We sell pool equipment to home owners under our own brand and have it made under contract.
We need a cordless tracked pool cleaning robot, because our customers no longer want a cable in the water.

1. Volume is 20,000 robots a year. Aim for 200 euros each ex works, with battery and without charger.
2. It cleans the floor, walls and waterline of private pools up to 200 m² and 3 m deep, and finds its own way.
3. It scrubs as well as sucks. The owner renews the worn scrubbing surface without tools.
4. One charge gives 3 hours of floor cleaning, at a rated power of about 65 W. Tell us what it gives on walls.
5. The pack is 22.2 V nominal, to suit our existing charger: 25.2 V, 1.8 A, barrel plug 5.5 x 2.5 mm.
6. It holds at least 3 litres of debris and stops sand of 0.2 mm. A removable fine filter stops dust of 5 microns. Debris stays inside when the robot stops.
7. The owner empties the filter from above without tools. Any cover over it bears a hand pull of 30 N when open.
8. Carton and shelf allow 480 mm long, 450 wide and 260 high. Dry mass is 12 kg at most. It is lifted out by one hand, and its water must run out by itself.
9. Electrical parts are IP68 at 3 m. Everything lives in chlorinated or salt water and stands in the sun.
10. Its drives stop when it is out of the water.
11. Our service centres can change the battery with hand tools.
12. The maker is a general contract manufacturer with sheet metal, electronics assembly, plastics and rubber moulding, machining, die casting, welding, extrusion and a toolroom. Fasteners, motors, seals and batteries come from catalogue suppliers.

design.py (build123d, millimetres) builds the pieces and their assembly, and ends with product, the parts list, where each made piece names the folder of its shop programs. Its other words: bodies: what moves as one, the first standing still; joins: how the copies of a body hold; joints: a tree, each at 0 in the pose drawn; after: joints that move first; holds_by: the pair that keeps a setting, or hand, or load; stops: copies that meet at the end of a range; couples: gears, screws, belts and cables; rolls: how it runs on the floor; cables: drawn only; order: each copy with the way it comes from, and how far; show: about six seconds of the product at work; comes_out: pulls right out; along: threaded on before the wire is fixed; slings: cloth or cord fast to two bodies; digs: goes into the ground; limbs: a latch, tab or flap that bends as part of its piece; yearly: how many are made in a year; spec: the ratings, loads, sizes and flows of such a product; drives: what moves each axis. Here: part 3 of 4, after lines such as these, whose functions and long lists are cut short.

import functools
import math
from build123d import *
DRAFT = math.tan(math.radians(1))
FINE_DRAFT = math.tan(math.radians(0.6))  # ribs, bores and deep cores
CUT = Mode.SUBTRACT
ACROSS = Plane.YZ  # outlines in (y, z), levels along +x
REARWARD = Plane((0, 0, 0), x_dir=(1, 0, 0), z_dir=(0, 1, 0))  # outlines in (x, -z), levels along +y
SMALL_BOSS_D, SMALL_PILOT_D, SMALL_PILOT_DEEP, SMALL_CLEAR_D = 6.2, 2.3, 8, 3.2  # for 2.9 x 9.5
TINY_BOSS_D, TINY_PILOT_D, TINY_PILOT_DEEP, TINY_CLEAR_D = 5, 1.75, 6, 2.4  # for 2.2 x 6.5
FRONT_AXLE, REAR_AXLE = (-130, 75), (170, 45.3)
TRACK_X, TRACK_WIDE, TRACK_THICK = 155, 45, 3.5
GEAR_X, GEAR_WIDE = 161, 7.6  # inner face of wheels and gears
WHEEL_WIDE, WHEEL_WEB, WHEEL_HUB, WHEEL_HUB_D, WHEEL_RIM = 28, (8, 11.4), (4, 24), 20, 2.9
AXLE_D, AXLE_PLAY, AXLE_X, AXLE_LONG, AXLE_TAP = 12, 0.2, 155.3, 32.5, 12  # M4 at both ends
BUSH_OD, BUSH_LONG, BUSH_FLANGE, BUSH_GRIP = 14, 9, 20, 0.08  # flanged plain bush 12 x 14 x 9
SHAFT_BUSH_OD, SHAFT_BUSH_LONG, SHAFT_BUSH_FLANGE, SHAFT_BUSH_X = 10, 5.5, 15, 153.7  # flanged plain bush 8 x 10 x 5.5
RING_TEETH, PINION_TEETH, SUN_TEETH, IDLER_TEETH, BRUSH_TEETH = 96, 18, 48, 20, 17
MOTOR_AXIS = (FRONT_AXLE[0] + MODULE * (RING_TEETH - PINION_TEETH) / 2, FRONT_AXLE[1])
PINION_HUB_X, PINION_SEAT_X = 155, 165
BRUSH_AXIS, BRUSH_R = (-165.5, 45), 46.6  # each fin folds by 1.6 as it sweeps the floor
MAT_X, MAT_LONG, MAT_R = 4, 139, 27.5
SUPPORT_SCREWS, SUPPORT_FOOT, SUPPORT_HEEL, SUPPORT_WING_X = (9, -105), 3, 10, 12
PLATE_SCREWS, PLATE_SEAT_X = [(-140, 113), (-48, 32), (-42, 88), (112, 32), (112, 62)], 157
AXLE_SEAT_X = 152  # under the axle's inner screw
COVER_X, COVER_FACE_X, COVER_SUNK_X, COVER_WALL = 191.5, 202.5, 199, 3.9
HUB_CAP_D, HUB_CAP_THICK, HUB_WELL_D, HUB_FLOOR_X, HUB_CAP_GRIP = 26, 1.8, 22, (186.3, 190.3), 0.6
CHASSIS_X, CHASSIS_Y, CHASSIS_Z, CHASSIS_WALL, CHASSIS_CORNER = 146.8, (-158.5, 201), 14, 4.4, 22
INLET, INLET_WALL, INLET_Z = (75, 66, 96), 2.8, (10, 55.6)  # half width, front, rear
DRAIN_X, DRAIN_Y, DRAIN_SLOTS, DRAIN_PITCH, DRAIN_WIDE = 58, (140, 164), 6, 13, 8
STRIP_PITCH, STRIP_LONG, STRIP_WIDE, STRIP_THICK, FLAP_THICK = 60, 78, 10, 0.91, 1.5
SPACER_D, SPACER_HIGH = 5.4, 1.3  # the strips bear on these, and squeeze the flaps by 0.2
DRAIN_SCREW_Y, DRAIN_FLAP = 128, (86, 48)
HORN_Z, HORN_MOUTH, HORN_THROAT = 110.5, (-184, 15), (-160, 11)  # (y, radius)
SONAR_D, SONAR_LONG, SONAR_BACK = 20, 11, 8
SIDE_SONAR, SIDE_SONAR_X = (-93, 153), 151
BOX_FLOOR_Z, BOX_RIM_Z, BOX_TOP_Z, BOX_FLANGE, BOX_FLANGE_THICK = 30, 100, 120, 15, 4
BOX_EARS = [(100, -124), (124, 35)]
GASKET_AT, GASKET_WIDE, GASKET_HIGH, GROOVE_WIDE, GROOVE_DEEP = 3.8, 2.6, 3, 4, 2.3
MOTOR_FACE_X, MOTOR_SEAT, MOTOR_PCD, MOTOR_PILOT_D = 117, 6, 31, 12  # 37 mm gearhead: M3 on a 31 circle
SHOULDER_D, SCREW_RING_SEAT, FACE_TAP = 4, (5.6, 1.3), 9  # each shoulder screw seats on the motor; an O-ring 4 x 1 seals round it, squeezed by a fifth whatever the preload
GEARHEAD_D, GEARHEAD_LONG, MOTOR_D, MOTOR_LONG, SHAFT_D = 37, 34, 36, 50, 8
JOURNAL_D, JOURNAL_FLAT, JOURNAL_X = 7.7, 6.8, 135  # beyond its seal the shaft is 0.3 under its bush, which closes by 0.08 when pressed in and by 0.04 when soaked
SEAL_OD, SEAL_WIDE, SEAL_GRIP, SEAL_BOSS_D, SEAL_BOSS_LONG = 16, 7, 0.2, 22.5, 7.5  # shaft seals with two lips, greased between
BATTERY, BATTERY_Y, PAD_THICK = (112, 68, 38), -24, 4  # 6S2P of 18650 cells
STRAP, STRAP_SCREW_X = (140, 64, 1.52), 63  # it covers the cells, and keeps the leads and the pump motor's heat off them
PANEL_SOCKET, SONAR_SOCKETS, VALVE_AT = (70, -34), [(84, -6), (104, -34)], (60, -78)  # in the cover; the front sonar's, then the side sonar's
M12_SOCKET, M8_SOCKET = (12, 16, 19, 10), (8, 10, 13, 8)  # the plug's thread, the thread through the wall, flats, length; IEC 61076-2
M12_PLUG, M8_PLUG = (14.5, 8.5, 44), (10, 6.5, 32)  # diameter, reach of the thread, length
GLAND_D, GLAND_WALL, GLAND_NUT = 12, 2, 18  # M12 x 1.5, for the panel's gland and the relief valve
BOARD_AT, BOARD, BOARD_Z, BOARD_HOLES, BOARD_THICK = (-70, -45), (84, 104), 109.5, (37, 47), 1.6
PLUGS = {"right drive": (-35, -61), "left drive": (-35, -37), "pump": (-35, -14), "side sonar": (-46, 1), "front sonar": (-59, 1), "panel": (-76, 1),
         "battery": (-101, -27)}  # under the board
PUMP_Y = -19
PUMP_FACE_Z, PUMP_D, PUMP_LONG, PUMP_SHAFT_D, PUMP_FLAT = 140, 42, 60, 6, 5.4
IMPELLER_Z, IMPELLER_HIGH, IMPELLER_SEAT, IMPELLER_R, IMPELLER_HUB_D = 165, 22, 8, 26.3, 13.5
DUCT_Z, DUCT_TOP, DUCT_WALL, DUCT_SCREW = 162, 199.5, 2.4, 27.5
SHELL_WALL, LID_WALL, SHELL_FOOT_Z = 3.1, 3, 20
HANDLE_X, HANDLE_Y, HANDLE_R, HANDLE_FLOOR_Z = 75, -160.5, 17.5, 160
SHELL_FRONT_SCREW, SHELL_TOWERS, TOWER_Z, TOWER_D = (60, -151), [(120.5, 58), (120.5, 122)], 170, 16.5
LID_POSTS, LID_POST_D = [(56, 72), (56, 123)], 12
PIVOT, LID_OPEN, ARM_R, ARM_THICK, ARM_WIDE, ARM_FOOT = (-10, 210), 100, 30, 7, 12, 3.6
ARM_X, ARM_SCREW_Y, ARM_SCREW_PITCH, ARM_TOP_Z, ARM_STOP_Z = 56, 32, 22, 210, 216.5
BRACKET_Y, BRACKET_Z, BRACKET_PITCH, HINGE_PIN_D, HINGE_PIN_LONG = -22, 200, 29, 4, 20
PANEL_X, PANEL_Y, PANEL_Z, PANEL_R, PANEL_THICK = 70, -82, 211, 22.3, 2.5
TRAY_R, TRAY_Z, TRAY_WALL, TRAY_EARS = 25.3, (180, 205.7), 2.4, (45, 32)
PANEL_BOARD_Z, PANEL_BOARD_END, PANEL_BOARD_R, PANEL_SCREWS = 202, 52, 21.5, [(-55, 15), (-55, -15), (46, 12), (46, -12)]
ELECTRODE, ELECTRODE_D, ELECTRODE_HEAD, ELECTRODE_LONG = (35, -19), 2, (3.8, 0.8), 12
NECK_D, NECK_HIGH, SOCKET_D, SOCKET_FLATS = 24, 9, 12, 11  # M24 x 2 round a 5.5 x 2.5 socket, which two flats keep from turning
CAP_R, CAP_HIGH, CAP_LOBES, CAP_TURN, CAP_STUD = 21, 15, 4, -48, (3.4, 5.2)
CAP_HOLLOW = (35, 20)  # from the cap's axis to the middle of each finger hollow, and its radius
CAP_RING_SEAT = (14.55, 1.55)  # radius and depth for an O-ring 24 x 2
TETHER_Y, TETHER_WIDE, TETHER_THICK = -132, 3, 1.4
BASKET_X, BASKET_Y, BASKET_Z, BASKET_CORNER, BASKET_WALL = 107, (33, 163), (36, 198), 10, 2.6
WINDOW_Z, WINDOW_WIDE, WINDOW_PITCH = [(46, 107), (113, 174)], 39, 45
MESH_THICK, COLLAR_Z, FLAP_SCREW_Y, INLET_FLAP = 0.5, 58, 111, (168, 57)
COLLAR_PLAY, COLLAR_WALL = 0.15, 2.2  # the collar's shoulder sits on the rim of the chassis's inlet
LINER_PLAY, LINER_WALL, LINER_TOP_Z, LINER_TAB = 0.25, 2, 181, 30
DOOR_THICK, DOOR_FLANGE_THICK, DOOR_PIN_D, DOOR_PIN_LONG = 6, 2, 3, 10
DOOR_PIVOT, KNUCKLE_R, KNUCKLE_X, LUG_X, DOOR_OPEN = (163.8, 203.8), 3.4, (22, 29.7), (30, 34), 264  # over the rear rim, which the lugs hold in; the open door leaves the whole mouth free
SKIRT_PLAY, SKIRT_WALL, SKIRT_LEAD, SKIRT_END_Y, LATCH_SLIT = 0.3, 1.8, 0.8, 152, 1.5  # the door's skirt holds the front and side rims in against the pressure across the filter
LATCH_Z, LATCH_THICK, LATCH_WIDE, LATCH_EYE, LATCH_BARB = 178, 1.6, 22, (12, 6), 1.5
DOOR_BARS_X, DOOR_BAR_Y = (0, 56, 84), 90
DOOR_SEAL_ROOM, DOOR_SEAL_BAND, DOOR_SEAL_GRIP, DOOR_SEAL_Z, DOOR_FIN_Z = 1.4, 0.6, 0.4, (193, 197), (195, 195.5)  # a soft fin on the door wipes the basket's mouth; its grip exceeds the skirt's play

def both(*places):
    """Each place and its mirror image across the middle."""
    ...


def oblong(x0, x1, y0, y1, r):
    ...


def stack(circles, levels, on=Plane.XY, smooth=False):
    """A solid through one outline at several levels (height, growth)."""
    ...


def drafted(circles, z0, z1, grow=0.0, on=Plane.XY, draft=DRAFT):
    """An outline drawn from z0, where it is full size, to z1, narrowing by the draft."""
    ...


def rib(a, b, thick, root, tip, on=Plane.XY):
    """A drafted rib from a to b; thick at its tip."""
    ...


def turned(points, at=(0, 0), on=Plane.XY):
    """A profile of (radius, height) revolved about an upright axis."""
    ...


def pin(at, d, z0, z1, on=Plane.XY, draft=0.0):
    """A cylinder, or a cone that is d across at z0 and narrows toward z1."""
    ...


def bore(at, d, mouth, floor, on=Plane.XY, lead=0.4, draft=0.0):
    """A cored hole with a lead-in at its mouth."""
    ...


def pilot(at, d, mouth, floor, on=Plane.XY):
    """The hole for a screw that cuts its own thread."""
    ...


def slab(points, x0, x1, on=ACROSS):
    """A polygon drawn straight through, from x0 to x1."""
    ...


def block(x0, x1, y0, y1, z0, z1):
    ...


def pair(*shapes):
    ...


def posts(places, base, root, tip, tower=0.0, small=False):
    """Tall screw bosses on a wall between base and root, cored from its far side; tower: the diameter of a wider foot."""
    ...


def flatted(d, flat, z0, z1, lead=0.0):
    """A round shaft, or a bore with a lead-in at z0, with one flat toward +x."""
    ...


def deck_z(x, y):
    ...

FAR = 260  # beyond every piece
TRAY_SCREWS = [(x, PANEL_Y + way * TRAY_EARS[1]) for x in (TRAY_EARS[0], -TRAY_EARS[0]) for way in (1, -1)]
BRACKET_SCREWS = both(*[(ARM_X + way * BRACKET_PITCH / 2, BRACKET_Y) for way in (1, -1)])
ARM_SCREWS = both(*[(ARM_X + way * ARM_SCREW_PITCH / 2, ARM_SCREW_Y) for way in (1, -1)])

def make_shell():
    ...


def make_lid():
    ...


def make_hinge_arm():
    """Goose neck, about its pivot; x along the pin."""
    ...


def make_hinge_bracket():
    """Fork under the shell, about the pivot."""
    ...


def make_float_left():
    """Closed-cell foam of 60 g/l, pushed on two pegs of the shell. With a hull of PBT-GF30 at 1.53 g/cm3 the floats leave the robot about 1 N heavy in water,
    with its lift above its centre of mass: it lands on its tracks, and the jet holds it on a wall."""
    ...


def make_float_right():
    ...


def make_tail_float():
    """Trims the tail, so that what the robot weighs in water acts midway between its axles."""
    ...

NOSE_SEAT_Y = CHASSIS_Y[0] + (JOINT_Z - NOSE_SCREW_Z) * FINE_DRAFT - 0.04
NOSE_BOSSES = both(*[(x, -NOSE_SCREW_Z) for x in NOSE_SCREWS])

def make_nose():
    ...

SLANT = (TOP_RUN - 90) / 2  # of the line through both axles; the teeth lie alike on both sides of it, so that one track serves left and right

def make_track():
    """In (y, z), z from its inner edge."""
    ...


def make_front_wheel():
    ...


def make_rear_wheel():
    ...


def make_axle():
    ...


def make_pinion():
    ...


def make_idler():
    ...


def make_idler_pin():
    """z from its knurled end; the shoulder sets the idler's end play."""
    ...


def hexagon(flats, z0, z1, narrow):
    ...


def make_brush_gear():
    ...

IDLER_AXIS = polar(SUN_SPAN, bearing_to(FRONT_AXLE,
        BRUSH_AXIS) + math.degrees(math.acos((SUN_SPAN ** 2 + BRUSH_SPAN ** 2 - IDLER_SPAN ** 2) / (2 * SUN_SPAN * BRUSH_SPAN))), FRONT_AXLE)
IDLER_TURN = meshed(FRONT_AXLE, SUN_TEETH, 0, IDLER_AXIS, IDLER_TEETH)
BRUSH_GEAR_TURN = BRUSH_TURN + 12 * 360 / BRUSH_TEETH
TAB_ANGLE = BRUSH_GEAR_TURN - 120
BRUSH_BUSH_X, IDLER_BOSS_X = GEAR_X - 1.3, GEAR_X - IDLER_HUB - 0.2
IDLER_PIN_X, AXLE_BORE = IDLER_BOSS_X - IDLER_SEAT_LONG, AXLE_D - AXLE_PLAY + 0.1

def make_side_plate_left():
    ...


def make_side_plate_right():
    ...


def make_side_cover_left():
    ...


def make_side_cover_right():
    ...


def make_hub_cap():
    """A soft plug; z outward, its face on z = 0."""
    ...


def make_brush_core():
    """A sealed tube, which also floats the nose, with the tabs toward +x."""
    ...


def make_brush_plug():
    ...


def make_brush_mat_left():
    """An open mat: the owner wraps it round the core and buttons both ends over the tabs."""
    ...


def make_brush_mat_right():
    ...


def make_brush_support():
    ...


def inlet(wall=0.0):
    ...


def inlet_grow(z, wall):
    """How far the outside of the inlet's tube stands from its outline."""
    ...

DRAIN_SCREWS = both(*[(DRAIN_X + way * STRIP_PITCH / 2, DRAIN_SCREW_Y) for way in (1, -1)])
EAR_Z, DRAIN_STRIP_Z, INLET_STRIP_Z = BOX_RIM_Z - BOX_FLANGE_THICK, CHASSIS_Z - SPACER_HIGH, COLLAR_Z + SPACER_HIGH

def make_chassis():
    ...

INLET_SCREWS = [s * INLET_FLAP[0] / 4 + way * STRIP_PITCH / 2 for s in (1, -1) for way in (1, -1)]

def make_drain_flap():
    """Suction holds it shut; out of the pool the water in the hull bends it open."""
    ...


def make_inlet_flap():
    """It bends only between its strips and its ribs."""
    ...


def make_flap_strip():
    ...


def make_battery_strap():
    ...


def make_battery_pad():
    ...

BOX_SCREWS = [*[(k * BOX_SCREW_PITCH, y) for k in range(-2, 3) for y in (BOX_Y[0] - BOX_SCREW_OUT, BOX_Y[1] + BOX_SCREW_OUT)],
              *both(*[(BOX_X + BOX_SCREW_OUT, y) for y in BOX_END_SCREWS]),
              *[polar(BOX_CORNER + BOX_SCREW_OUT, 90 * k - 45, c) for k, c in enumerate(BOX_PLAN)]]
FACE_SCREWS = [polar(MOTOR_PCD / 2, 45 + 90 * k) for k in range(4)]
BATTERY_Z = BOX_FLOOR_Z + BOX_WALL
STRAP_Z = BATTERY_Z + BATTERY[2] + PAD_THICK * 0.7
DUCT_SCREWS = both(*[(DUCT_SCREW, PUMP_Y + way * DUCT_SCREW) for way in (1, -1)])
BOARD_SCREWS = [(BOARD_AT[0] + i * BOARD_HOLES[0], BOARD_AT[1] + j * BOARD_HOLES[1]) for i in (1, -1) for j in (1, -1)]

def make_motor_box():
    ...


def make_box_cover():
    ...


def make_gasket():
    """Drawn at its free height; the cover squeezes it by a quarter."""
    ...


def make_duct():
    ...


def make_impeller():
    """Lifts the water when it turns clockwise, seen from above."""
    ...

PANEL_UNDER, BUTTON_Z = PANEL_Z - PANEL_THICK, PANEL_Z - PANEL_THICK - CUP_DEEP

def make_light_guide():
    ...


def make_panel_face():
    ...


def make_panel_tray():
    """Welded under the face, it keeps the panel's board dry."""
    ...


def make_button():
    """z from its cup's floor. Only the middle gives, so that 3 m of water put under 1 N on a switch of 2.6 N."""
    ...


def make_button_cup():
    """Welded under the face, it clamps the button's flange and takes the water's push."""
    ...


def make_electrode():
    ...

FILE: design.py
def make_charging_cap():
    (neck, head), (seat, deep) = CAP_STUD, CAP_RING_SEAT
    with BuildPart() as cap:
        with BuildSketch(Plane.XZ):
            with BuildLine():
                Polyline((0, 0), (CAP_R, 0), (CAP_R, 2.4), (CAP_R - 0.6, 3), (CAP_R - 0.9, 9))
                ThreePointArc((CAP_R - 0.9, 9), (CAP_R - 1.7, 10.9), (CAP_R - 3.5, 12))
                Polyline((CAP_R - 3.5, 12), (11, CAP_HIGH - 0.8), (10.5, CAP_HIGH - 0.8), (10.2, CAP_HIGH), (neck / 2, CAP_HIGH),
                         (neck / 2, CAP_HIGH + TETHER_THICK + 0.3), (head / 2, CAP_HIGH + TETHER_THICK + 0.3), (head / 2 - 0.1, CAP_HIGH + 3.4),
                         (head / 2 - 0.6, CAP_HIGH + 3.9), (0, CAP_HIGH + 3.9), (0, 0))
            make_face()
        revolve(axis=Axis.Z)
        with PolarLocations(CAP_HOLLOW[0], CAP_LOBES, 45):
            add(stack([(0, 0, CAP_HOLLOW[1])], [(2.8, -0.9), (3.5, -0.2), (CAP_HIGH, 0.4)]), mode=CUT)  # finger hollows
        add(turned([(0, 0), (seat + 0.05, 0), (seat, deep), (NECK_D / 2, deep), (NECK_D / 2, NECK_HIGH + 0.8), (9.5, CAP_HIGH - 3),
                    (0, CAP_HIGH - 2.8)]), mode=CUT)  # O-ring seat, and the thread, which an unscrewing core forms
        with PolarLocations(CAP_R - 4.1, CAP_LOBES):
            add(drafted([(0, -2.2, 1.2), (0.7, 0, 1.2), (0, 2.2, 1.2)], 0, 9), mode=CUT)
    return cap.part


def make_tether():
    """From the cap's stud, which turns in its eye, to a slot in the shell; about the stud's foot."""
    drop, reach = deck_z(PANEL_X, TETHER_Y) - PANEL_Z - CAP_HIGH - SHELL_WALL - 0.5, TETHER_Y - PANEL_Y
    def side(t):
        return [Edge.make_line((0, -3, t), (0, -19, t)),
                Edge.make_three_point_arc((0, -19, t), (0, -19 + (reach + 19 - t + 0.7) * math.sin(math.radians(45)),
                        t + (reach + 19 - t + 0.7) * (1 - math.cos(math.radians(45))) * 0.92), (0, reach + 0.7 - t, drop))]
    inner, outer = side(0), side(TETHER_THICK)
    with BuildPart() as tether:
        band = Face(Wire([*inner, *outer, Edge.make_line(inner[0] @ 0, outer[0] @ 0), Edge.make_line(inner[1] @ 1, outer[1] @ 1)]))
        extrude(band, TETHER_WIDE / 2, both=True)
        with BuildSketch():
            Circle(4.2)
            Polygon((4.2, 0), (-4.2, 0), (-4.2, -13), (-TETHER_WIDE / 2, -18), (TETHER_WIDE / 2, -18), (4.2, -13), align=None)
            Circle(CAP_STUD[0] / 2 + 0.15, mode=CUT)
        extrude(amount=TETHER_THICK)
        add([pin((0, 0), CAP_STUD[0] + 0.3, -1, 3), block(-0.8, 0.8, -12, 0, -1, 3)], mode=CUT)
        add(block(-5, 5, reach - 1.2, reach + 1.2, drop - 1.8, drop + 0.01))  # anchor
    return tether.part


def make_panel_board():
    with BuildPart() as board:
        with BuildSketch():
            with Locations((-PANEL_X, 0)):
                Circle(PANEL_BOARD_R)
            with Locations(((PANEL_BOARD_END - PANEL_X) / 2, 0)):
                Rectangle(PANEL_BOARD_END + PANEL_X, 2 * PANEL_BOARD_R)
            with Locations(PANEL_SCREWS):
                Circle(TINY_CLEAR_D / 2, mode=CUT)
            with Locations(both(ELECTRODE)):
                Circle(ELECTRODE_D / 2 + 0.1, mode=CUT)
        extrude(amount=BOARD_THICK)
    return board.part


def make_main_board():
    with BuildPart() as board:
        with BuildSketch():
            RectangleRounded(*BOARD, 3)
            with GridLocations(2 * BOARD_HOLES[0], 2 * BOARD_HOLES[1], 2, 2):
                Circle(SMALL_CLEAR_D / 2, mode=CUT)
        extrude(amount=BOARD_THICK)
    return board.part


# ================================================================ filter basket
BASKET_PLAN = oblong(-BASKET_X, BASKET_X, *BASKET_Y, BASKET_CORNER)
BASKET_FLOOR_Z, DOOR_Z = BASKET_Z[0] + BASKET_WALL, BASKET_Z[1] - DOOR_THICK
BASKET_MIDDLE, LINER_IN = sum(BASKET_Y) / 2, BASKET_WALL + LINER_PLAY
LATCH_Y = BASKET_Y[0] - 0.5  # the latch's back, at its sill
DOOR_EDGE = -BASKET_WALL - DOOR_SEAL_ROOM  # the part of the door that enters the basket; it still reaches over the liner's tabs


def basket_in(z, wall=0.0):
    """How far a face that is wall under the basket's skin lies inside the outline of its rim."""
    return wall + (BASKET_Z[1] - z) * DRAFT


def basket_body(wall, low, high):
    return drafted(BASKET_PLAN, high, low, -basket_in(high, wall))


def windows():
    """Through the four walls of basket and liner."""
    front, rear = BASKET_Y
    row = lambda count, middle: [middle + (k - (count - 1) / 2) * WINDOW_PITCH for k in range(count)]
    long = [drafted(oblong(x - WINDOW_WIDE / 2, x + WINDOW_WIDE / 2, -high, -low, 3), y, y + way * 10, on=REARWARD) for low, high in WINDOW_Z for x in row(4, 0)
            for y, way in ((front - 1, 1), (rear + 1, -1))]
    return long + pair(*[drafted(oblong(y - WINDOW_WIDE / 2, y + WINDOW_WIDE / 2, low, high, 3), BASKET_X + 1, BASKET_X - 9, on=ACROSS)
                         for low, high in WINDOW_Z for y in row(2, BASKET_MIDDLE)])

def basket_collar(wall=0.0):
    """The socket for the chassis's inlet, up to its shoulder; with wall, the collar round it."""
    half, front, rear = INLET
    low = BASKET_Z[0] + wall / 2 - (not wall)
    return drafted(oblong(-half, half, front, rear, 6), low, COLLAR_Z if wall else INLET_Z[1], inlet_grow(low, INLET_WALL) + COLLAR_PLAY + wall, draft=FINE_DRAFT)


def door_lug():
    """On the rear rim, with a gusset under it."""
    (y, z), rim = DOOR_PIVOT, BASKET_Z[1]
    with BuildPart(mode=Mode.PRIVATE) as lug:
        with BuildSketch(ACROSS.offset(LUG_X[0])):
            with Locations(DOOR_PIVOT):
                Circle(KNUCKLE_R)
            Polygon((y - KNUCKLE_R, z), (y - KNUCKLE_R, rim), (BASKET_Y[1] - 1, rim - 12), (y + KNUCKLE_R, rim), (y + KNUCKLE_R, z), align=None)
        extrude(amount=LUG_X[1] - LUG_X[0])
    return lug.part


def make_basket():
    (low, high), front, screws = BASKET_Z, BASKET_Y[0], [(x, FLAP_SCREW_Y) for x in INLET_SCREWS]
    with BuildPart() as basket:
        add(basket_body(0, low, high))
        add(basket_body(BASKET_WALL, BASKET_FLOOR_Z, high + 1), mode=CUT)
        add([basket_collar(COLLAR_WALL), *pair(door_lug())])
        add([basket_collar(), Pos(Z=COLLAR_Z - INLET_Z[1]) * inlet(), *windows()], mode=CUT)
        posts(screws, low, BASKET_FLOOR_Z - 1, COLLAR_Z, small=True)
        add([pin(p, SPACER_D, COLLAR_Z - 1, INLET_STRIP_Z) for p in screws])
        add([pilot(p, SMALL_PILOT_D, INLET_STRIP_Z, COLLAR_Z - 2) for p in screws], mode=CUT)
        add(pair(pin(DOOR_PIVOT, DOOR_PIN_D + 0.4, *LUG_X, ACROSS)), mode=CUT)
        nose, half = LATCH_Y - LATCH_BARB, LATCH_EYE[0] / 2 - 0.5
        add(slab([(front + 1, LATCH_Z + 0.3), (front + 1, LATCH_Z + 5.6), (nose, LATCH_Z + 1), (nose, LATCH_Z + 0.3)], -half, half))  # barb for the door's latch
    return basket.part


def liner_rim():
    """What is taken off the liner's top, before and behind its tabs."""
    return [slab([(BASKET_MIDDLE + way * LINER_TAB / 2, DOOR_Z), (BASKET_MIDDLE + way * (LINER_TAB / 2 + 4), LINER_TOP_Z), (way * FAR, LINER_TOP_Z),
                  (way * FAR, DOOR_Z)], -FAR, FAR) for way in (1, -1)]


def make_liner():
    """Carries the fine fleece over all four walls, so that no water goes round it; it lifts out by two tabs that the shut door holds down."""
    with BuildPart() as liner:
        add(basket_body(LINER_IN, BASKET_FLOOR_Z, DOOR_Z - 0.3))
        add([basket_body(LINER_IN + LINER_WALL, BASKET_FLOOR_Z - 1, DOOR_Z), *windows()], mode=CUT)
        add(liner_rim(), mode=CUT)
    return liner.part


def door_skirt():
    """Laps outside the basket's rim, from beside the latch to the rear corner; behind that it would bar the door's swing."""
    top, mouth = BASKET_Z[1], DOOR_Z + 2 * SKIRT_LEAD
    levels = lambda grow: [(z, grow - abs(z - top) * DRAFT) for z in (DOOR_Z, top, top + DOOR_FLANGE_THICK)]
    with BuildPart(mode=Mode.PRIVATE) as skirt:
        add(stack(BASKET_PLAN, levels(SKIRT_PLAY + SKIRT_WALL)))
        add(stack(BASKET_PLAN, [(DOOR_Z, SKIRT_PLAY + SKIRT_LEAD), (mouth, SKIRT_PLAY + (top - mouth) * DRAFT), (top, SKIRT_PLAY)]), mode=CUT)
        add(stack(oblong(LATCH_WIDE / 2 + LATCH_SLIT, FAR, 0, SKIRT_END_Y, 1), levels(0)), mode=Mode.INTERSECT)
    return skirt.part


def make_basket_door():
    edge, top = DOOR_EDGE, BASKET_Z[1]
    half, front, rear = BASKET_X + edge - 6, BASKET_Y[0] - edge + 6, BASKET_Y[1] + edge - 6
    bars = sorted({s * x for x in DOOR_BARS_X for s in (1, -1)})
    columns = list(zip([-half, *(x + 2.5 for x in bars)], [*(x - 2.5 for x in bars), half]))
    with BuildPart() as door:
        add(drafted(BASKET_PLAN, top, top + DOOR_FLANGE_THICK))  # lies on the basket's rim all round
        add(pair(door_skirt()))
        add(pair(block(KNUCKLE_X[1], LUG_X[1] + 0.3, BASKET_Y[1] + edge, FAR, top, FAR)), mode=CUT)
        add(drafted(BASKET_PLAN, top + 3, top - 1, edge - 2), mode=CUT)
        add(drafted(BASKET_PLAN, top, DOOR_Z, edge))
        add(drafted(BASKET_PLAN, DOOR_Z, top - 3, edge - 2), mode=CUT)
        add([drafted(oblong(x0, x1, y0, y1, 2), top + 0.1, top - 1.2) for x0, x1 in columns for y0, y1 in ((front, DOOR_BAR_Y - 3), (DOOR_BAR_Y + 3, rear))], mode=CUT)
        add([drafted(oblong(x - 7, x + 7, y - 7, y + 7, 6.9), top - 2.5, top) for x, y in both(*LID_POSTS)])  # pads under the lid's posts
        add(rib((-38, DOOR_BAR_Y), (38, DOOR_BAR_Y), 2.6, top - 1, top + 13))  # grip
        add(pair(stack([(*DOOR_PIVOT, KNUCKLE_R), (BASKET_Y[1] + edge - 0.6, top + 1.5, 1.3)], [(x, 0) for x in KNUCKLE_X], ACROSS)))
        add(pair(bore(DOOR_PIVOT, DOOR_PIN_D - 0.04, *KNUCKLE_X[::-1], ACROSS, 0.2)), mode=CUT)
        back, face, crown = LATCH_Y, LATCH_Y - LATCH_THICK, top + DOOR_FLANGE_THICK
        add(slab([(back + 2, crown), (back + 2, top), (back + 0.2, top), (back, LATCH_Z - 2), (back - 3.2, LATCH_Z - 7), (face - 2.9, LATCH_Z - 6.2),
                  (face, LATCH_Z - 1.5), (face, crown)], -LATCH_WIDE / 2, LATCH_WIDE / 2))
        add(block(-LATCH_EYE[0] / 2, LATCH_EYE[0] / 2, face - 1, back + 1, LATCH_Z, LATCH_Z + LATCH_EYE[1]), mode=CUT)
    return door.part


def make_door_seal():
    """Moulded onto the door. Drawn free: in the basket's mouth its fin bends upward."""
    (low, high), (under, over) = DOOR_SEAL_Z, DOOR_FIN_Z
    band, tip = DOOR_EDGE + DOOR_SEAL_BAND, DOOR_SEAL_GRIP - basket_in(over, BASKET_WALL)
    with BuildPart() as seal:
        add(stack(BASKET_PLAN, [(low, band), (under - 0.1, band), (under, tip), (over, tip), (over + 0.1, band), (high, band)]))
        add(drafted(BASKET_PLAN, BASKET_Z[1], DOOR_Z, DOOR_EDGE), mode=CUT)
    return seal.part


def mesh(wide, high):
    """Cut from the roll: woven polypropylene of 180 microns on the basket, polypropylene fleece of 3 microns in the liner; its pores are not drawn."""
    with BuildPart() as panel:
        with BuildSketch():
            RectangleRounded(wide, high, 3)
        extrude(amount=MESH_THICK)
    return panel.part


MESH_Z, MESH_HIGH = (WINDOW_Z[0][0] + WINDOW_Z[1][1]) / 2, WINDOW_Z[1][1] - WINDOW_Z[0][0] + 5


def make_long_mesh():
    return mesh(3 * WINDOW_PITCH + WINDOW_WIDE + 6, MESH_HIGH)


def make_side_mesh():
    return mesh(WINDOW_PITCH + WINDOW_WIDE + 5, MESH_HIGH)


# ================================================================ bought units
def motor_case(cans, shaft):
    """The face on z = 0, with its pilot and four M3 holes; the cans (diameter, length) follow toward -z."""
    with BuildPart() as case:
        z = 0
        for d, long in cans:
            add(turned([(0, z), (d / 2 - 0.5, z), (d / 2, z - 0.5), (d / 2, z - long + 0.5), (d / 2 - 0.5, z - long), (0, z - long)]))
            z -= long
        add(pin((0, 0), MOTOR_PILOT_D, 0, 2))
        add(block(-3, 9, -8, 8, z, z - 5))  # keyed socket
        add(block(5, 9, -7, 7, z - 0.3, z - 4.7), mode=CUT)
        add([pin(p, 3, 0, -FACE_TAP) for p in FACE_SCREWS], mode=CUT)
        add(pin((0, 0), shaft + 0.1, 2, -12), mode=CUT)
    return case.part


def motor_shaft(profile, flat, shoulder, end):
    """Profile: (radius, height) up to the shoulder of the flat. The chamfered end leads the seal's lips, the bush and the hub on."""
    with BuildPart() as shaft:
        add([turned([(0, -11.8), (profile[0][0], -11.8), *profile, (0, shoulder)]), flatted(2 * profile[-1][0], flat, shoulder, end)])
        chamfer(shaft.edges().group_by(Axis.Z)[-1], 0.5)
        add(pin((0, 0), 3, end, end - 9), mode=CUT)  # M3
    return shaft.part


DRIVE_SHAFT_END, PUMP_SHAFT_END = PINION_SEAT_X - 0.2 - MOTOR_FACE_X, IMPELLER_Z + IMPELLER_SEAT - 0.2 - PUMP_FACE_Z


def make_drive_motor():
    return motor_case([(GEARHEAD_D, GEARHEAD_LONG), (MOTOR_D, MOTOR_LONG)], SHAFT_D)


def make_drive_shaft():
    step, shoulder = JOURNAL_X - MOTOR_FACE_X, PINION_HUB_X - MOTOR_FACE_X
    return motor_shaft([(SHAFT_D / 2, step - 1), (JOURNAL_D / 2, step), (JOURNAL_D / 2, shoulder)], JOURNAL_FLAT, shoulder, DRIVE_SHAFT_END)


def make_pump_motor():
    return motor_case([(PUMP_D, PUMP_LONG - 4)], PUMP_SHAFT_D)


def make_pump_shaft():
    shoulder = IMPELLER_Z - PUMP_FACE_Z
    return motor_shaft([(PUMP_SHAFT_D / 2, shoulder)], PUMP_FLAT, shoulder, PUMP_SHAFT_END)


def make_shaft_seal(d):
    r, out, w = d / 2, SEAL_OD / 2, SEAL_WIDE
    with BuildPart() as seal:
        with BuildSketch(Plane.XZ):
            Polygon((r + 1, 0), (out - 0.3, 0), (out, 0.5), (out, w - 0.4), (out - 0.3, w), (out - 1.2, w), (out - 1.2, 1.4), (r + 1.8, 1.4),
                    (r + 1.9, w - 0.6), (r + 1, w - 0.6), (r, w * 0.72), (r + 0.9, 2.2), (r, 0.6), align=None)
        revolve(axis=Axis.Z)
    return seal.part


def make_bush(d, out, long, flange):
    with BuildPart() as bush:
        with BuildSketch(Plane.XZ):
            Polygon((d / 2, 1.4 - long), (d / 2 + 0.3, 1 - long), (out / 2 - 0.3, 1 - long), (out / 2, 1.7 - long), (out / 2, 0), (flange / 2, 0), (flange / 2, 1), (d / 2 + 0.3, 1),
                    (d / 2, 0.7), align=None)
        revolve(axis=Axis.Z)
    return bush.part


def make_battery():
    with BuildPart() as pack:
        Box(*BATTERY, align=(Align.CENTER, Align.CENTER, Align.MIN))
        fillet(pack.edges().filter_by(Axis.Y), 8)
    return pack.part


def make_sonar():
    """Its face on z = 0, looking along +z."""
    r = SONAR_D / 2
    with BuildPart() as head:
        with BuildSketch(Plane.XZ):
            Polygon((0, 0), (r - 1.2, 0), (r - 0.3, -0.4), (r, -1.2), (r, -SONAR_LONG), (r + 2, -SONAR_LONG), (r + 2, -SONAR_LONG - 2),
                    (r - 3, -SONAR_LONG - 2), (r - 4, -SONAR_LONG - SONAR_BACK), (0, -SONAR_LONG - SONAR_BACK), align=None)
        revolve(axis=Axis.Z)
    return head.part


def hex_nut(flats, hole, z0, z1):
    return hexagon(flats, z0, z1, 0) - pin((0, 0), hole, z0, z1)


def make_gland():
    """Cable gland M12 x 1.5 with sealing ring and dome nut; the wall's face is z = 0."""
    with BuildPart() as gland:
        with BuildSketch(Plane.XZ):
            Polygon((3.5, -7), (5.4, -7), (6, -6.4), (6, 0), (7.5, 0), (7.5, 1), (6.2, 1), (6.2, 6), (7.2, 6), (7.2, 16), (6.4, 19.4), (4.6, 21), (2.7, 21),
                    (2.7, 6), (3.5, 5), align=None)
        revolve(axis=Axis.Z)
        add([hex_nut(15, 11, 1, 5), hex_nut(15, 11, 6, 13.5)])
    return gland.part


def make_gland_nut():
    with BuildPart() as nut:
        add(hex_nut(GLAND_NUT, 12, 0, -5))
    return nut.part


def make_relief_valve():
    """M12 x 1.5 with a sealing ring; the wall's face is z = 0, and the poppet lies under the cap."""
    with BuildPart() as valve:
        with BuildSketch(Plane.XZ):
            Polygon((3, -7), (5.4, -7), (6, -6.4), (6, 0), (8, 0), (8, 1), (6.5, 1), (6.5, 7), (7.8, 7), (7.8, 9), (6.8, 10), (0, 10), (0, 3), (3, 3), align=None)
        revolve(axis=Axis.Z)
        add(hex_nut(17, 11, 1, 6))
    return valve.part


def make_wall_socket(mate, d, flats, long):
    """Sealed socket that is fitted from the rear; its flange and sealing ring bear on z = 0."""
    with BuildPart() as socket:
        with BuildSketch(Plane.XZ):
            Polygon((0, -long), (mate / 2, -long), (mate / 2, -3), (d / 2, -3), (d / 2, long - 0.4), (d / 2 - 0.4, long), (mate / 2, long), (mate / 2, 1), (0, 1), align=None)
        revolve(axis=Axis.Z)
        add(hex_nut(flats, mate, 0, -3))
    return socket.part


def make_wall_nut(mate, d, flats, long):
    with BuildPart() as nut:
        add(hex_nut(flats, d, 0, 0.3 * long))
    return nut.part


def make_cable_plug(mate, d, reach, long):
    """Moulded on its cable; its knurled ring bears on the socket at z = 0."""
    r, top = d / 2, long - reach
    with BuildPart() as plug:
        with BuildSketch(Plane.XZ):
            Polygon((0, -reach), (mate / 2 - 0.5, -reach), (mate / 2, 0.5 - reach), (mate / 2, 0), (r, 0), (r, 0.2 * top), (r - 1, 0.2 * top), (r - 1, 0.25 * top),
                    (r - 0.2, 0.25 * top), (r - 0.6, 0.7 * top), (0.6 * r, top), (0, top), align=None)
        revolve(axis=Axis.Z)
    return plug.part


def make_shoulder_screw():
    """4 x 6, M3; the shoulder seats on z = 0."""
    r, head = SHOULDER_D / 2, MOTOR_SEAT + 3
    with BuildPart() as screw:
        with BuildSketch(Plane.XZ):
            Polygon((0, -7), (1.2, -7), (1.5, -6.7), (1.5, -1.5), (1.1, -1.1), (1.1, 0), (r - 0.2, 0), (r, 0.3), (r, MOTOR_SEAT), (3.5, MOTOR_SEAT), (3.5, head - 0.3),
                    (3.2, head), (0, head), align=None)
        revolve(axis=Axis.Z)
        add(hexagon(2, head, head - 1.5, 0), mode=CUT)
    return screw.part


def make_socket():
    """DC barrel socket 5.5 x 2.5, M12 x 1 with two flats; its flange seats on z = 0."""
    with BuildPart() as socket:
        with BuildSketch(Plane.XZ):
            Polygon((0, -14), (6, -14), (6, 0), (6.9, 0), (6.9, 1.5), (6.4, 2), (3.15, 2), (3.15, -8), (1.22, -8), (1.22, 1), (0, 1), align=None)
        revolve(axis=Axis.Z)
        add(pair(block(SOCKET_FLATS / 2, SOCKET_D, -SOCKET_D, SOCKET_D, -14, 0)), mode=CUT)
        with Locations((0, 0, -16), (0, 4, -16)):
            Box(2.2, 0.4, 4.5)  # solder tags
    return socket.part


def make_socket_nut():
    with BuildPart() as nut:
        add(hex_nut(14, 12, 0, -4.3))
    return nut.part


def make_screw(d, long, head, high, point=0.0):
    """Pan head with a cross recess; it bears on z = 0."""
    with BuildPart() as screw:
        with BuildSketch(Plane.XZ):
            Polygon((0, high), (head * 0.3, high), (head * 0.44, high * 0.8), (head / 2, high * 0.48), (head / 2, 0), (d / 2, 0),
                    (d / 2, (point or 0.12 * d) - long), (d * (0.1 if point else 0.38), -long), (0, -long), align=None)
        revolve(axis=Axis.Z)
        with Locations((0, 0, high)):
            Box(head * 0.55, head * 0.13, high, mode=CUT)
            Box(head * 0.13, head * 0.55, high, mode=CUT)
    return screw.part


def make_tapping_screw(d, long):
    return make_screw(d, long, 1.9 * d, 0.83 * d, 0.8 * d)


def make_washer(hole, d, thick):
    with BuildPart() as washer:
        with BuildSketch():
            Circle(d / 2)
            Circle(hole / 2, mode=CUT)
        extrude(amount=thick)
    return washer.part


def make_dowel(d, long):
    with BuildPart() as dowel:
        Cylinder(d / 2, long, align=(Align.CENTER, Align.CENTER, Align.MIN))
        chamfer(dowel.edges().filter_by(GeomType.CIRCLE), d / 10)
    return dowel.part


def make_door_pin():
    """Grooved pin ISO 8746 3 x 10; its head bears on z = 0."""
    r, over, head, high, tip = DOOR_PIN_D / 2, 3.2, 5.2, 1.8, 0.9
    with BuildPart() as grooved:
        with BuildSketch():
            Circle(r)
            for turn in (-17, 17):  # a ridge stands up on both sides of each groove
                with PolarLocations(over / 2 - 0.14 * r, 3, turn):
                    Circle(0.14 * r)
            with PolarLocations(r, 3):
                Rectangle(0.4 * r, 0.4 * r, rotation=45, mode=CUT)
        extrude(amount=tip - DOOR_PIN_LONG)
        add(turned([(0, -DOOR_PIN_LONG), (0.76 * r, -DOOR_PIN_LONG), (0.98 * r, tip - DOOR_PIN_LONG), (0, tip - DOOR_PIN_LONG)]))
        with BuildSketch(Plane.XZ):
            with BuildLine():
                TangentArc((0, high), (head / 2, 0), tangent=(1, 0))
                Polyline((head / 2, 0), (0, 0), (0, high))
            make_face()
        revolve(axis=Axis.Z)
    return grooved.part


def make_o_ring(d, cord):
    with BuildPart() as ring:
        Torus((d + cord) / 2, cord / 2)
    return ring.part


# ================================================================ assembly
SIDES = (1, -1)  # the robot's left, then its right
FLIP = Rot(Y=180)


def side(way, x, at, turn=0.0):
    """A place on the left or the right, with z outward and x to the rear."""
    return Plane((way * x, *at), x_dir=(0, 1, 0), z_dir=(way, 0, 0)).location * Rot(Z=way * turn)


def face_places(motor):
    return [motor * Pos(*p) for p in FACE_SCREWS]


AXLES = [(way, axle) for way in SIDES for axle in (FRONT_AXLE, REAR_AXLE)]
MOTORS = [*[side(way, MOTOR_FACE_X, MOTOR_AXIS) for way in SIDES], Pos(0, PUMP_Y, PUMP_FACE_Z)]
SHAFT_ENDS = [*[side(way, PINION_SEAT_X, MOTOR_AXIS) for way in SIDES], Pos(0, PUMP_Y, IMPELLER_Z + IMPELLER_SEAT)]
GLAND_PLACES, SOCKET_Z = [Pos(*VALVE_AT, BOX_TOP_Z), Pos(0, PANEL_Y, TRAY_Z[0]) * FLIP], BOX_TOP_Z - GLAND_WALL
LEAN = math.degrees(math.atan(DRAFT))
MESH_IN, FLEECE_IN = basket_in(MESH_Z, -MESH_THICK), basket_in(MESH_Z, LINER_IN + LINER_WALL)


def long_panels(inward):
    return [Pos(0, y + way * inward, MESH_Z) * Rot(X=way * (LEAN - 90)) for y, way in zip(BASKET_Y, SIDES)]


def side_panels(inward):
    return [side(way, BASKET_X - inward, (BASKET_MIDDLE, MESH_Z)) * Rot(X=180 + way * LEAN) for way in SIDES]


if __name__ == "__main__":
    screw, short_screw = make_tapping_screw(3.5, 13), make_tapping_screw(3.5, 9.5)
    small_screw, tiny_screw = make_tapping_screw(2.9, 9.5), make_tapping_screw(2.2, 6.5)
    m4_screw, m3_short, shoulder_screw = make_screw(4, 12, 8, 3.1), make_screw(3, 8, 5.6, 2.4), make_shoulder_screw()
    bush, shaft_bush = make_bush(AXLE_D, BUSH_OD, BUSH_LONG, BUSH_FLANGE), make_bush(SHAFT_D, SHAFT_BUSH_OD, SHAFT_BUSH_LONG, SHAFT_BUSH_FLANGE)
    track, front_wheel, rear_wheel, axle, hub_cap = make_track(), make_front_wheel(), make_rear_wheel(), make_axle(), make_hub_cap()
    pinion, idler, brush_gear, brush_core, brush_plug = make_pinion(), make_idler(), make_brush_gear(), make_brush_core(), make_brush_plug()
    drive_motor, drive_shaft, drive_seal, pump_seal = make_drive_motor(), make_drive_shaft(), make_shaft_seal(SHAFT_D), make_shaft_seal(PUMP_SHAFT_D)
    screw_ring, m3_washer = make_o_ring(SHOULDER_D, 1), make_washer(3.2, 9, 0.8)
    drain_flap, flap_strip, gland_nut = make_drain_flap(), make_flap_strip(), make_gland_nut()
    m8_socket, m8_nut, m8_plug = make_wall_socket(*M8_SOCKET), make_wall_nut(*M8_SOCKET), make_cable_plug(M8_SOCKET[0], *M8_PLUG)
    hinge_arm, hinge_bracket, electrode, sonar = make_hinge_arm(), make_hinge_bracket(), make_electrode(), make_sonar()
    idler_pin, hinge_pin, door_pin = make_idler_pin(), make_dowel(HINGE_PIN_D, HINGE_PIN_LONG), make_door_pin()
    long_mesh, side_mesh = make_long_mesh(), make_side_mesh()
    assembly = Compound(children=[
        Location() * make_chassis(),  # Chassis-1
        *[Pos(way * DRAIN_X, DRAIN_SCREW_Y, CHASSIS_Z) * FLIP * drain_flap for way in SIDES],  # Drain flap
        *[Pos(way * DRAIN_X, DRAIN_SCREW_Y, DRAIN_STRIP_Z) * FLIP * flap_strip for way in SIDES],  # Drain strip
        *[Pos(*p, DRAIN_STRIP_Z - STRIP_THICK) * FLIP * small_screw for p in DRAIN_SCREWS],  # Drain screw
        Location() * make_tail_float(),  # Tail float-1
        Location() * make_nose(),  # Nose-1
        *[Pos(x, NOSE_SEAT_Y + CHASSIS_WALL + 0.08, -z) * Rot(X=-90) * screw for x, z in NOSE_BOSSES],  # Nose screw
        Pos(0, HORN_THROAT[0], HORN_Z) * Rot(X=90) * sonar,  # Front sonar-1
        side(1, SIDE_SONAR_X, SIDE_SONAR) * sonar,  # Side sonar-1
        Location() * make_motor_box(),  # Motor box-1
        *[place * drive_motor for place in MOTORS[:2]],  # Drive motor
        *[place * drive_shaft for place in MOTORS[:2]],  # Drive shaft
        *[place * Pos(Z=MOTOR_SEAT) * drive_seal for place in MOTORS[:2]],  # Drive seal
        MOTORS[2] * Rot(Z=180) * make_pump_motor(),  # Pump motor-1
        MOTORS[2] * make_pump_shaft(),  # Pump shaft-1
        MOTORS[2] * Pos(Z=MOTOR_SEAT) * pump_seal,  # Pump seal-1
        *[place * Pos(Z=MOTOR_SEAT - SCREW_RING_SEAT[1] + 0.5) * screw_ring for motor in MOTORS for place in face_places(motor)],  # Screw ring
        *[place * shoulder_screw for motor in MOTORS for place in face_places(motor)],  # Motor screw
        Pos(0, BATTERY_Y, BATTERY_Z) * make_battery(),  # Battery-1
        Pos(0, BATTERY_Y, BATTERY_Z + BATTERY[2]) * make_battery_pad(),  # Battery pad-1
        Pos(0, BATTERY_Y, STRAP_Z) * make_battery_strap(),  # Battery strap-1
        *[Pos(way * STRAP_SCREW_X, BATTERY_Y, STRAP_Z + STRAP[2]) * short_screw for way in SIDES],  # Strap screw
        Pos(Z=BOX_RIM_Z - GROOVE_DEEP) * make_gasket(),  # Gasket-1
        Location() * make_box_cover(),  # Box cover-1
        *[Pos(*p, BOX_RIM_Z + BOX_FLANGE_THICK) * screw for p in BOX_SCREWS],  # Box screw
        *[Pos(*p, BOX_RIM_Z) * screw for p in both(*BOX_EARS)],  # Ear screw
        Pos(*BOARD_AT, BOARD_Z) * FLIP * make_main_board(),  # Main board-1
        *[Pos(*p, BOARD_Z - BOARD_THICK) * FLIP * small_screw for p in BOARD_SCREWS],  # Board screw
        GLAND_PLACES[0] * make_relief_valve(),  # Relief valve-1
        GLAND_PLACES[1] * make_gland(),  # Gland-1
        *[place * Pos(Z=-GLAND_WALL) * gland_nut for place in GLAND_PLACES],  # Gland nut
        Pos(*PANEL_SOCKET, SOCKET_Z) * make_wall_socket(*M12_SOCKET),  # Panel socket-1
        Pos(*PANEL_SOCKET, BOX_TOP_Z) * make_wall_nut(*M12_SOCKET),  # Panel socket nut-1
        Pos(*PANEL_SOCKET, SOCKET_Z + M12_SOCKET[3]) * make_cable_plug(M12_SOCKET[0], *M12_PLUG),  # Panel plug-1
        *[Pos(*p, SOCKET_Z) * m8_socket for p in SONAR_SOCKETS],  # Sonar socket
        *[Pos(*p, BOX_TOP_Z) * m8_nut for p in SONAR_SOCKETS],  # Sonar socket nut
        *[Pos(*p, SOCKET_Z + M8_SOCKET[3]) * m8_plug for p in SONAR_SOCKETS],  # Sonar plug
        Pos(0, PUMP_Y, IMPELLER_Z) * make_impeller(),  # Impeller-1
        Pos(0, PUMP_Y, DUCT_Z) * make_duct(),  # Duct-1
        *[Pos(*p, DUCT_Z + 3) * screw for p in DUCT_SCREWS],  # Duct screw
        *[place * m3_washer for place in SHAFT_ENDS],  # Shaft washer
        *[place * Pos(Z=0.8) * m3_short for place in SHAFT_ENDS],  # Shaft screw
        Location() * make_brush_support(),  # Brush support-1
        *[Pos(*p, CHASSIS_Z - SUPPORT_FOOT) * FLIP * screw for p in both(SUPPORT_SCREWS)],  # Support screw
        *[side(way, MAT_X, BRUSH_AXIS, TAB_ANGLE) * brush_core for way in SIDES],  # Brush core
        *[side(way, MAT_X, BRUSH_AXIS) * brush_plug for way in SIDES],  # Brush plug
        side(1, MAT_X, BRUSH_AXIS, TAB_ANGLE) * make_brush_mat_left(),  # Brush mat left-1
        side(-1, MAT_X, BRUSH_AXIS, TAB_ANGLE) * make_brush_mat_right(),  # Brush mat right-1
        Location() * make_side_plate_left(),  # Side plate left-1
        Location() * make_side_plate_right(),  # Side plate right-1
        *[side(way, PLATE_SEAT_X + 3, p) * screw for way in SIDES for p in PLATE_SCREWS],  # Plate screw
        *[side(way, AXLE_X, p) * axle for way, p in AXLES],  # Axle
        *[side(way, AXLE_SEAT_X, p) * FLIP * m4_screw for way, p in AXLES],  # Axle screw
        *[side(way, SHAFT_BUSH_X, MOTOR_AXIS) * shaft_bush for way in SIDES],  # Shaft bush
        *[side(way, BRUSH_BUSH_X, BRUSH_AXIS) * bush for way in SIDES],  # Brush bush
        *[side(way, IDLER_PIN_X, IDLER_AXIS) * idler_pin for way in SIDES],  # Idler pin
        *[side(way, GEAR_X, MOTOR_AXIS) * pinion for way in SIDES],  # Pinion
        *[side(way, GEAR_X, IDLER_AXIS, IDLER_TURN) * idler for way in SIDES],  # Idler
        *[side(way, GEAR_X, BRUSH_AXIS, BRUSH_GEAR_TURN) * brush_gear for way in SIDES],  # Brush gear
        *[side(way, GEAR_X, FRONT_AXLE) * front_wheel for way in SIDES],  # Front wheel
        *[side(way, GEAR_X, REAR_AXLE, SLANT) * rear_wheel for way in SIDES],  # Rear wheel
        *[side(way, GEAR_X + WHEEL_HUB[0], p) * FLIP * bush for way, p in AXLES],  # Inner bush
        *[side(way, GEAR_X + WHEEL_HUB[1], p) * bush for way, p in AXLES],  # Outer bush
        *[side(way, TRACK_X, FRONT_AXLE, SLANT) * Rot(Z=-SLANT) * Pos(*FRONT_AXLE).inverse() * track for way in SIDES],  # Track
        Location() * make_side_cover_left(),  # Side cover left-1
        Location() * make_side_cover_right(),  # Side cover right-1
        *[side(way, HUB_FLOOR_X[1], p) * m4_screw for way, p in AXLES],  # Hub screw
        *[side(way, COVER_SUNK_X, p) * hub_cap for way, p in AXLES],  # Hub cap
        Location() * make_basket(),  # Basket-1
        *[place * long_mesh for place in long_panels(MESH_IN)],  # Long mesh
        *[place * side_mesh for place in side_panels(MESH_IN)],  # Side mesh
        Pos(0, FLAP_SCREW_Y, COLLAR_Z) * Rot(Z=180) * make_inlet_flap(),  # Inlet flap-1
        *[Pos(way * INLET_FLAP[0] / 4, FLAP_SCREW_Y, INLET_STRIP_Z) * flap_strip for way in SIDES],  # Inlet strip
        *[Pos(x, FLAP_SCREW_Y, INLET_STRIP_Z + STRIP_THICK) * small_screw for x in INLET_SCREWS],  # Inlet screw
        Location() * make_liner(),  # Liner-1
        *[place * long_mesh for place in long_panels(FLEECE_IN)],  # Long fleece
        *[place * side_mesh for place in side_panels(FLEECE_IN)],  # Side fleece
        Location() * make_basket_door(),  # Basket door-1
        Location() * make_door_seal(),  # Door seal-1
        *[side(way, LUG_X[1] + 0.3, DOOR_PIVOT) * door_pin for way in SIDES],  # Door pin
        Location() * make_shell(),  # Shell-1
        *[Pos(*p, HANDLE_FLOOR_Z) * screw for p in both(SHELL_FRONT_SCREW)],  # Handle screw
        *[Pos(*p, TOWER_Z - 3) * FLIP * screw for p in both(*SHELL_TOWERS)],  # Shell screw
        Location() * make_float_left(),  # Float left-1
        Location() * make_float_right(),  # Float right-1

        Pos(Y=PANEL_Y) * make_panel_face(),  # Panel face-1
        Pos(Y=PANEL_Y) * make_light_guide(),  # Light guide-1
        Pos(Y=PANEL_Y) * make_panel_tray(),  # Panel tray-1
        *[Pos(*p, TRAY_Z[0]) * FLIP * screw for p in TRAY_SCREWS],  # Tray screw
        Pos(0, PANEL_Y, PANEL_BOARD_Z - BOARD_THICK) * make_panel_board(),  # Panel board-1
        *[Pos(x, PANEL_Y + y, PANEL_BOARD_Z - BOARD_THICK) * FLIP * tiny_screw for x, y in PANEL_SCREWS],  # Panel screw
        Pos(-PANEL_X, PANEL_Y, BUTTON_Z) * make_button(),  # Button-1
        Pos(-PANEL_X, PANEL_Y, BUTTON_Z) * make_button_cup(),  # Button cup-1
        *[Pos(x, PANEL_Y + y, PANEL_Z - 0.5) * electrode for x, y in both(ELECTRODE)],  # Electrode
        Pos(PANEL_X, PANEL_Y, PANEL_Z) * make_socket(),  # Charging socket-1
        Pos(PANEL_X, PANEL_Y, PANEL_UNDER) * make_socket_nut(),  # Socket nut-1
        Pos(PANEL_X, PANEL_Y, PANEL_Z + CAP_RING_SEAT[1] / 2) * make_o_ring(NECK_D, 2),  # Cap ring-1
        Pos(PANEL_X, PANEL_Y, PANEL_Z) * Rot(Z=CAP_TURN) * make_charging_cap(),  # Charging cap-1
        Pos(PANEL_X, PANEL_Y, PANEL_Z + CAP_HIGH) * make_tether(),  # Tether-1
        Location() * make_lid(),  # Lid-1
        *[Pos(way * ARM_X, *PIVOT) * hinge_arm for way in SIDES],  # Hinge arm
        *[Pos(way * ARM_X, *PIVOT) * hinge_bracket for way in SIDES],  # Hinge bracket
        *[side(way, ARM_X - HINGE_PIN_LONG / 2, PIVOT) * hinge_pin for way in SIDES],  # Hinge pin
        *[Pos(*p, BRACKET_Z - 3) * FLIP * small_screw for p in BRACKET_SCREWS],  # Bracket screw
        *[Pos(*p, ARM_TOP_Z - ARM_FOOT) * FLIP * small_screw for p in ARM_SCREWS],  # Arm screw
    ])


# ================================================================ product
def made(name, material, finish, folder=None, **words):
    return {name: {"folder": folder or name.lower().replace(" ", "_"), "material": material, "finish": finish, **words}}


def bought(names, what, **words):
    return {name: {"bought": what, **words} for name in names}


def copies(name, first, last=None):
    """The first so many copies of a piece, or those from first to last."""
    return [f"{name}-{k}" for k in (range(first, last + 1) if last else range(1, first + 1))]


def thread(male, d, pitch, start, end, at=(0, 0)):
    return {"male": male, "d": d, "pitch": pitch, "from": [*at, start], "to": [*at, end]}


def locking(names, d, pitch, long, grams):
    return bought(names, f"pan head screw ISO 7045 M{d} x {long}, A4, with nylon locking patch", material=STAINLESS, finish="stainless steel", grams=grams,
                  threads=[thread(True, d, pitch, 0, -long)])


def put(names, way, travel, **words):
    return {"put": [names] if isinstance(names, str) else names, "from": list(way), "travel": travel, **words}


def group(name, *steps):
    return {"group": name, "steps": [{"put": [steps[0]]}, *steps[1:]]}


def hinge(name, at, **words):
    return {"name": name, "type": "hinge", "on": "body", "moves": name, "at": list(at), "axis": [1, 0, 0], **words}


def lead(d, colour, *corners):
    """A cable along straight runs, with bends of a little over three diameters."""
    points = [Vector(p) for p in corners]
    ways = [(b - a).normalized() for a, b in zip(points, points[1:])]
    through = [(points[0], ways[0])]
    for corner, before, after in zip(points[1:], ways, ways[1:]):
        back = 3.1 * d * math.tan(math.radians(before.get_angle(after)) / 2)
        through += [(corner - before * back, before), (corner + after * back, after)]
    return {"d": d, "finish": f"{colour} rubber", "through": [["body", [round(v, 2) for v in p], [round(v, 3) for v in way]]
            for p, way in [*through, (points[-1], ways[-1])]]}


def up_to(plug, z, high=10):
    """The last two corners of a cable that rises from height z into a plug under the main board."""
    return (*PLUGS[plug], z), (*PLUGS[plug], BOARD_Z - BOARD_THICK - high)


UP, DOWN, AHEAD, BEHIND = (0, 0, 1), (0, 0, -1), (0, -1, 0), (0, 1, 0)
HANDS = [("left", 1, 1), ("right", 2, -1)]  # name, copy number, side
BLACK, BLUE_GREY, GREY, TRACK_GREY = "#17181a plastic", "#6b7386 plastic", "#4b505a plastic", "#464a52 rubber"
STAINLESS, FACE_THREADS = "stainless steel 316", [thread(False, 3, 0.5, 0, -FACE_TAP, p) for p in FACE_SCREWS]
DRIVE_MOTOR = "brushless spur gear motor 37 mm, 24 V 12 W, 30:1, 160 rpm, 0.4 N m, three Hall sensors, 8 mm shaft stepped to 7.7 with flat"
PUMP_MOTOR = "brushless motor 42 x 60, 24 V 40 W, 3000 rpm, 0.1 N m, sensorless, 6 mm shaft with flat"
SONAR = "potted ultrasonic ranging head 20 mm, 5 V supply, 3.3 V serial output, IP68"
MOTOR_PLUG = (MOTOR_FACE_X - GEARHEAD_LONG - MOTOR_LONG - 2.5, MOTOR_AXIS[0] + 5.5, MOTOR_AXIS[1])
PUMP_PLUG_Z, RACE_Y = PUMP_FACE_Z - PUMP_LONG + 1.5, 7.5  # three cables pass behind the pump motor, one over another
LOOP_Z = 181
PANEL_PLUG_Z, SONAR_PLUG_Z = (SOCKET_Z + socket[3] + plug[2] - plug[1] for socket, plug in ((M12_SOCKET, M12_PLUG), (M8_SOCKET, M8_PLUG)))
M12_CONNECTOR, M8_CONNECTOR = (f"circular connector {kind}, panel, rear mount, IP68, with lead, {rating}" for kind, rating in (("M12 A, 8 pins", "30 V, 2 A"), ("M8 A, 4 pins", "30 V, 3 A")))
WHEEL_RATIO, CATCH_BEND, LATCH_BEND, FLAP_LIFT, FLAP_ROOT = PINION_TEETH / RING_TEETH, 4.4, 5.5, 45, STRIP_WIDE / 2 + 4
LAP = round(360 * BRUSH_TEETH / SUN_TEETH / WHEEL_RATIO)  # a drive's degrees for one turn of its brush


def running_gear(hand, n, way):
    """The order in which one side is built, from the brush outward."""
    out, wheels = (way, 0, 0), (2 * n - 1, 2 * n)
    return [
        group(f"{hand} roller", f"Brush core-{n}", put(f"Brush plug-{n}", (-way, 0, 0), 20), {"put": [f"Brush mat {hand}-1"], "in_place": "wound"}),
        put(f"@{hand} roller", out, 170),
        group(f"{hand} plate", f"Side plate {hand}-1", put([f"Shaft bush-{n}", f"Brush bush-{n}", *copies("Axle", *wheels)], out, 45),
              put(copies("Axle screw", *wheels), (-way, 0, 0), 25)),
        put(f"@{hand} plate", out, 50),
        put(copies("Plate screw", 5 * n - 4, 5 * n), out, 45),
        put([f"Brush gear-{n}", f"Pinion-{n}"], out, 70), put(f"Idler-{n}", out, 40), put(f"Idler pin-{n}", out, 45), put(f"Shaft washer-{n}", out, 35),
        put(f"Shaft screw-{n}", out, 35),
        *[step for wheel, k in zip(("Front", "Rear"), wheels) for step in (
            group(f"{hand} {wheel} wheel", f"{wheel} wheel-{n}", put(f"Inner bush-{k}", (-way, 0, 0), 20), put(f"Outer bush-{k}", out, 20)),
            put(f"@{hand} {wheel} wheel", out, 40))],
        put(f"Track-{n}", out, 50), put(f"Side cover {hand}-1", out, 30), put(copies("Hub screw", *wheels), out, 30), put(copies("Hub cap", *wheels), out, 20)]


product = {
    "name": "Cordless tracked pool cleaning robot",
    "yearly": 20000,
    "pieces": {
        **made("Chassis", "PBT-GF30", BLACK), **made("Shell", "ASA", BLUE_GREY), **made("Nose", "ASA", BLACK),
        **made("Lid", "PC", "#232426 smoked plastic"),
        **made("Hinge arm", "acetal (POM)", BLACK), **made("Hinge bracket", "acetal (POM)", BLACK),
        **made("Float left", "foam", "white foam"), **made("Float right", "foam", "white foam"), **made("Tail float", "foam", "white foam"),
        **made("Drain flap", "silicone", "black rubber"), **made("Inlet flap", "silicone", "black rubber"),
        **made("Drain strip", STAINLESS, "stainless steel", "flap_strip"), **made("Inlet strip", STAINLESS, "stainless steel", "flap_strip"),
        **made("Motor box", "PBT-GF30", "dark grey plastic"), **made("Box cover", "PBT-GF30", "dark grey plastic"), **made("Gasket", "silicone", "#c8552d rubber"),
        **made("Battery strap", STAINLESS, "stainless steel"), **made("Battery pad", "foam", "black foam"),
        **made("Main board", "FR4", "green"), **made("Panel board", "FR4", "black"),
        **made("Impeller", "PA6-GF30", "#5a6170 plastic"), **made("Duct", "ABS", BLACK),
        **made("Brush support", "acetal (POM)", BLACK), **made("Brush core", "ABS", BLACK), **made("Brush plug", "ABS", BLACK),
        **made("Brush mat left", "TPE", "#202123 rubber"), **made("Brush mat right", "TPE", "#202123 rubber"),
        **made("Side plate left", "PBT-GF30", BLACK), **made("Side plate right", "PBT-GF30", BLACK), **made("Side cover left", "ASA", BLACK),
        **made("Side cover right", "ASA", BLACK),
        **made("Axle", STAINLESS, "stainless steel"), **made("Idler pin", STAINLESS, "stainless steel"), **made("Hub cap", "TPU", GREY), **made("Track", "TPU", TRACK_GREY),
        **made("Pinion", "acetal (POM)", "white plastic"), **made("Idler", "acetal (POM)", "white plastic"), **made("Brush gear", "acetal (POM)", BLACK),
        **made("Front wheel", "acetal (POM)", BLACK), **made("Rear wheel", "acetal (POM)", BLACK),
        **made("Basket", "PP", "dark grey plastic"), **made("Basket door", "PP", "dark grey plastic"), **made("Liner", "PP", "grey plastic"),
        **made("Door seal", "TPE", "black rubber"),
        **made("Long mesh", "fabric", "light grey plastic"), **made("Side mesh", "fabric", "light grey plastic"),  # woven polypropylene, 180 microns
        **made("Long fleece", "felt", "white plastic"), **made("Side fleece", "felt", "white plastic"),  # polypropylene fleece, 3 microns
        **made("Panel face", "PC", "#1d1e20 plastic", threads=[thread(True, NECK_D, 2, PANEL_Z + NECK_HIGH, PANEL_Z + 2, (PANEL_X, 0))]),
        **made("Panel tray", "PC", BLACK), **made("Light guide", "PC", "clear"),
        **made("Button", "silicone", "#2fdce6 rubber"), **made("Button cup", "PC", BLACK), **made("Electrode", STAINLESS, "nickel"),
        **made("Tether", "TPU", "black rubber"),
        **made("Charging cap", "PC-ABS", BLACK, threads=[thread(False, NECK_D, 2, CAP_RING_SEAT[1], NECK_HIGH + 0.8)]),
        **bought(["Drive motor"], DRIVE_MOTOR, material="steel", finish="zinc steel", grams=420, threads=FACE_THREADS),
        **bought(["Drive shaft"], DRIVE_MOTOR, material="stainless steel", finish="stainless steel", grams=23,
                 threads=[thread(False, 3, 0.5, DRIVE_SHAFT_END, DRIVE_SHAFT_END - 9)]),
        **bought(["Pump motor"], PUMP_MOTOR, material="steel", finish="blackened steel", grams=430, threads=FACE_THREADS),
        **bought(["Pump shaft"], PUMP_MOTOR, material="stainless steel", finish="stainless steel", grams=12,
                 threads=[thread(False, 3, 0.5, PUMP_SHAFT_END, PUMP_SHAFT_END - 9)]),
        **bought(["Drive seal"], "rotary shaft seal TC 8 x 16 x 7, two lips, FKM", material="rubber FKM", finish="brown rubber", grams=2.2),
        **bought(["Pump seal"], "rotary shaft seal TC 6 x 16 x 7, two lips, FKM", material="rubber FKM", finish="brown rubber", grams=2.4),
        **bought(["Screw ring"], "ORING 4x1", material="rubber FKM"),
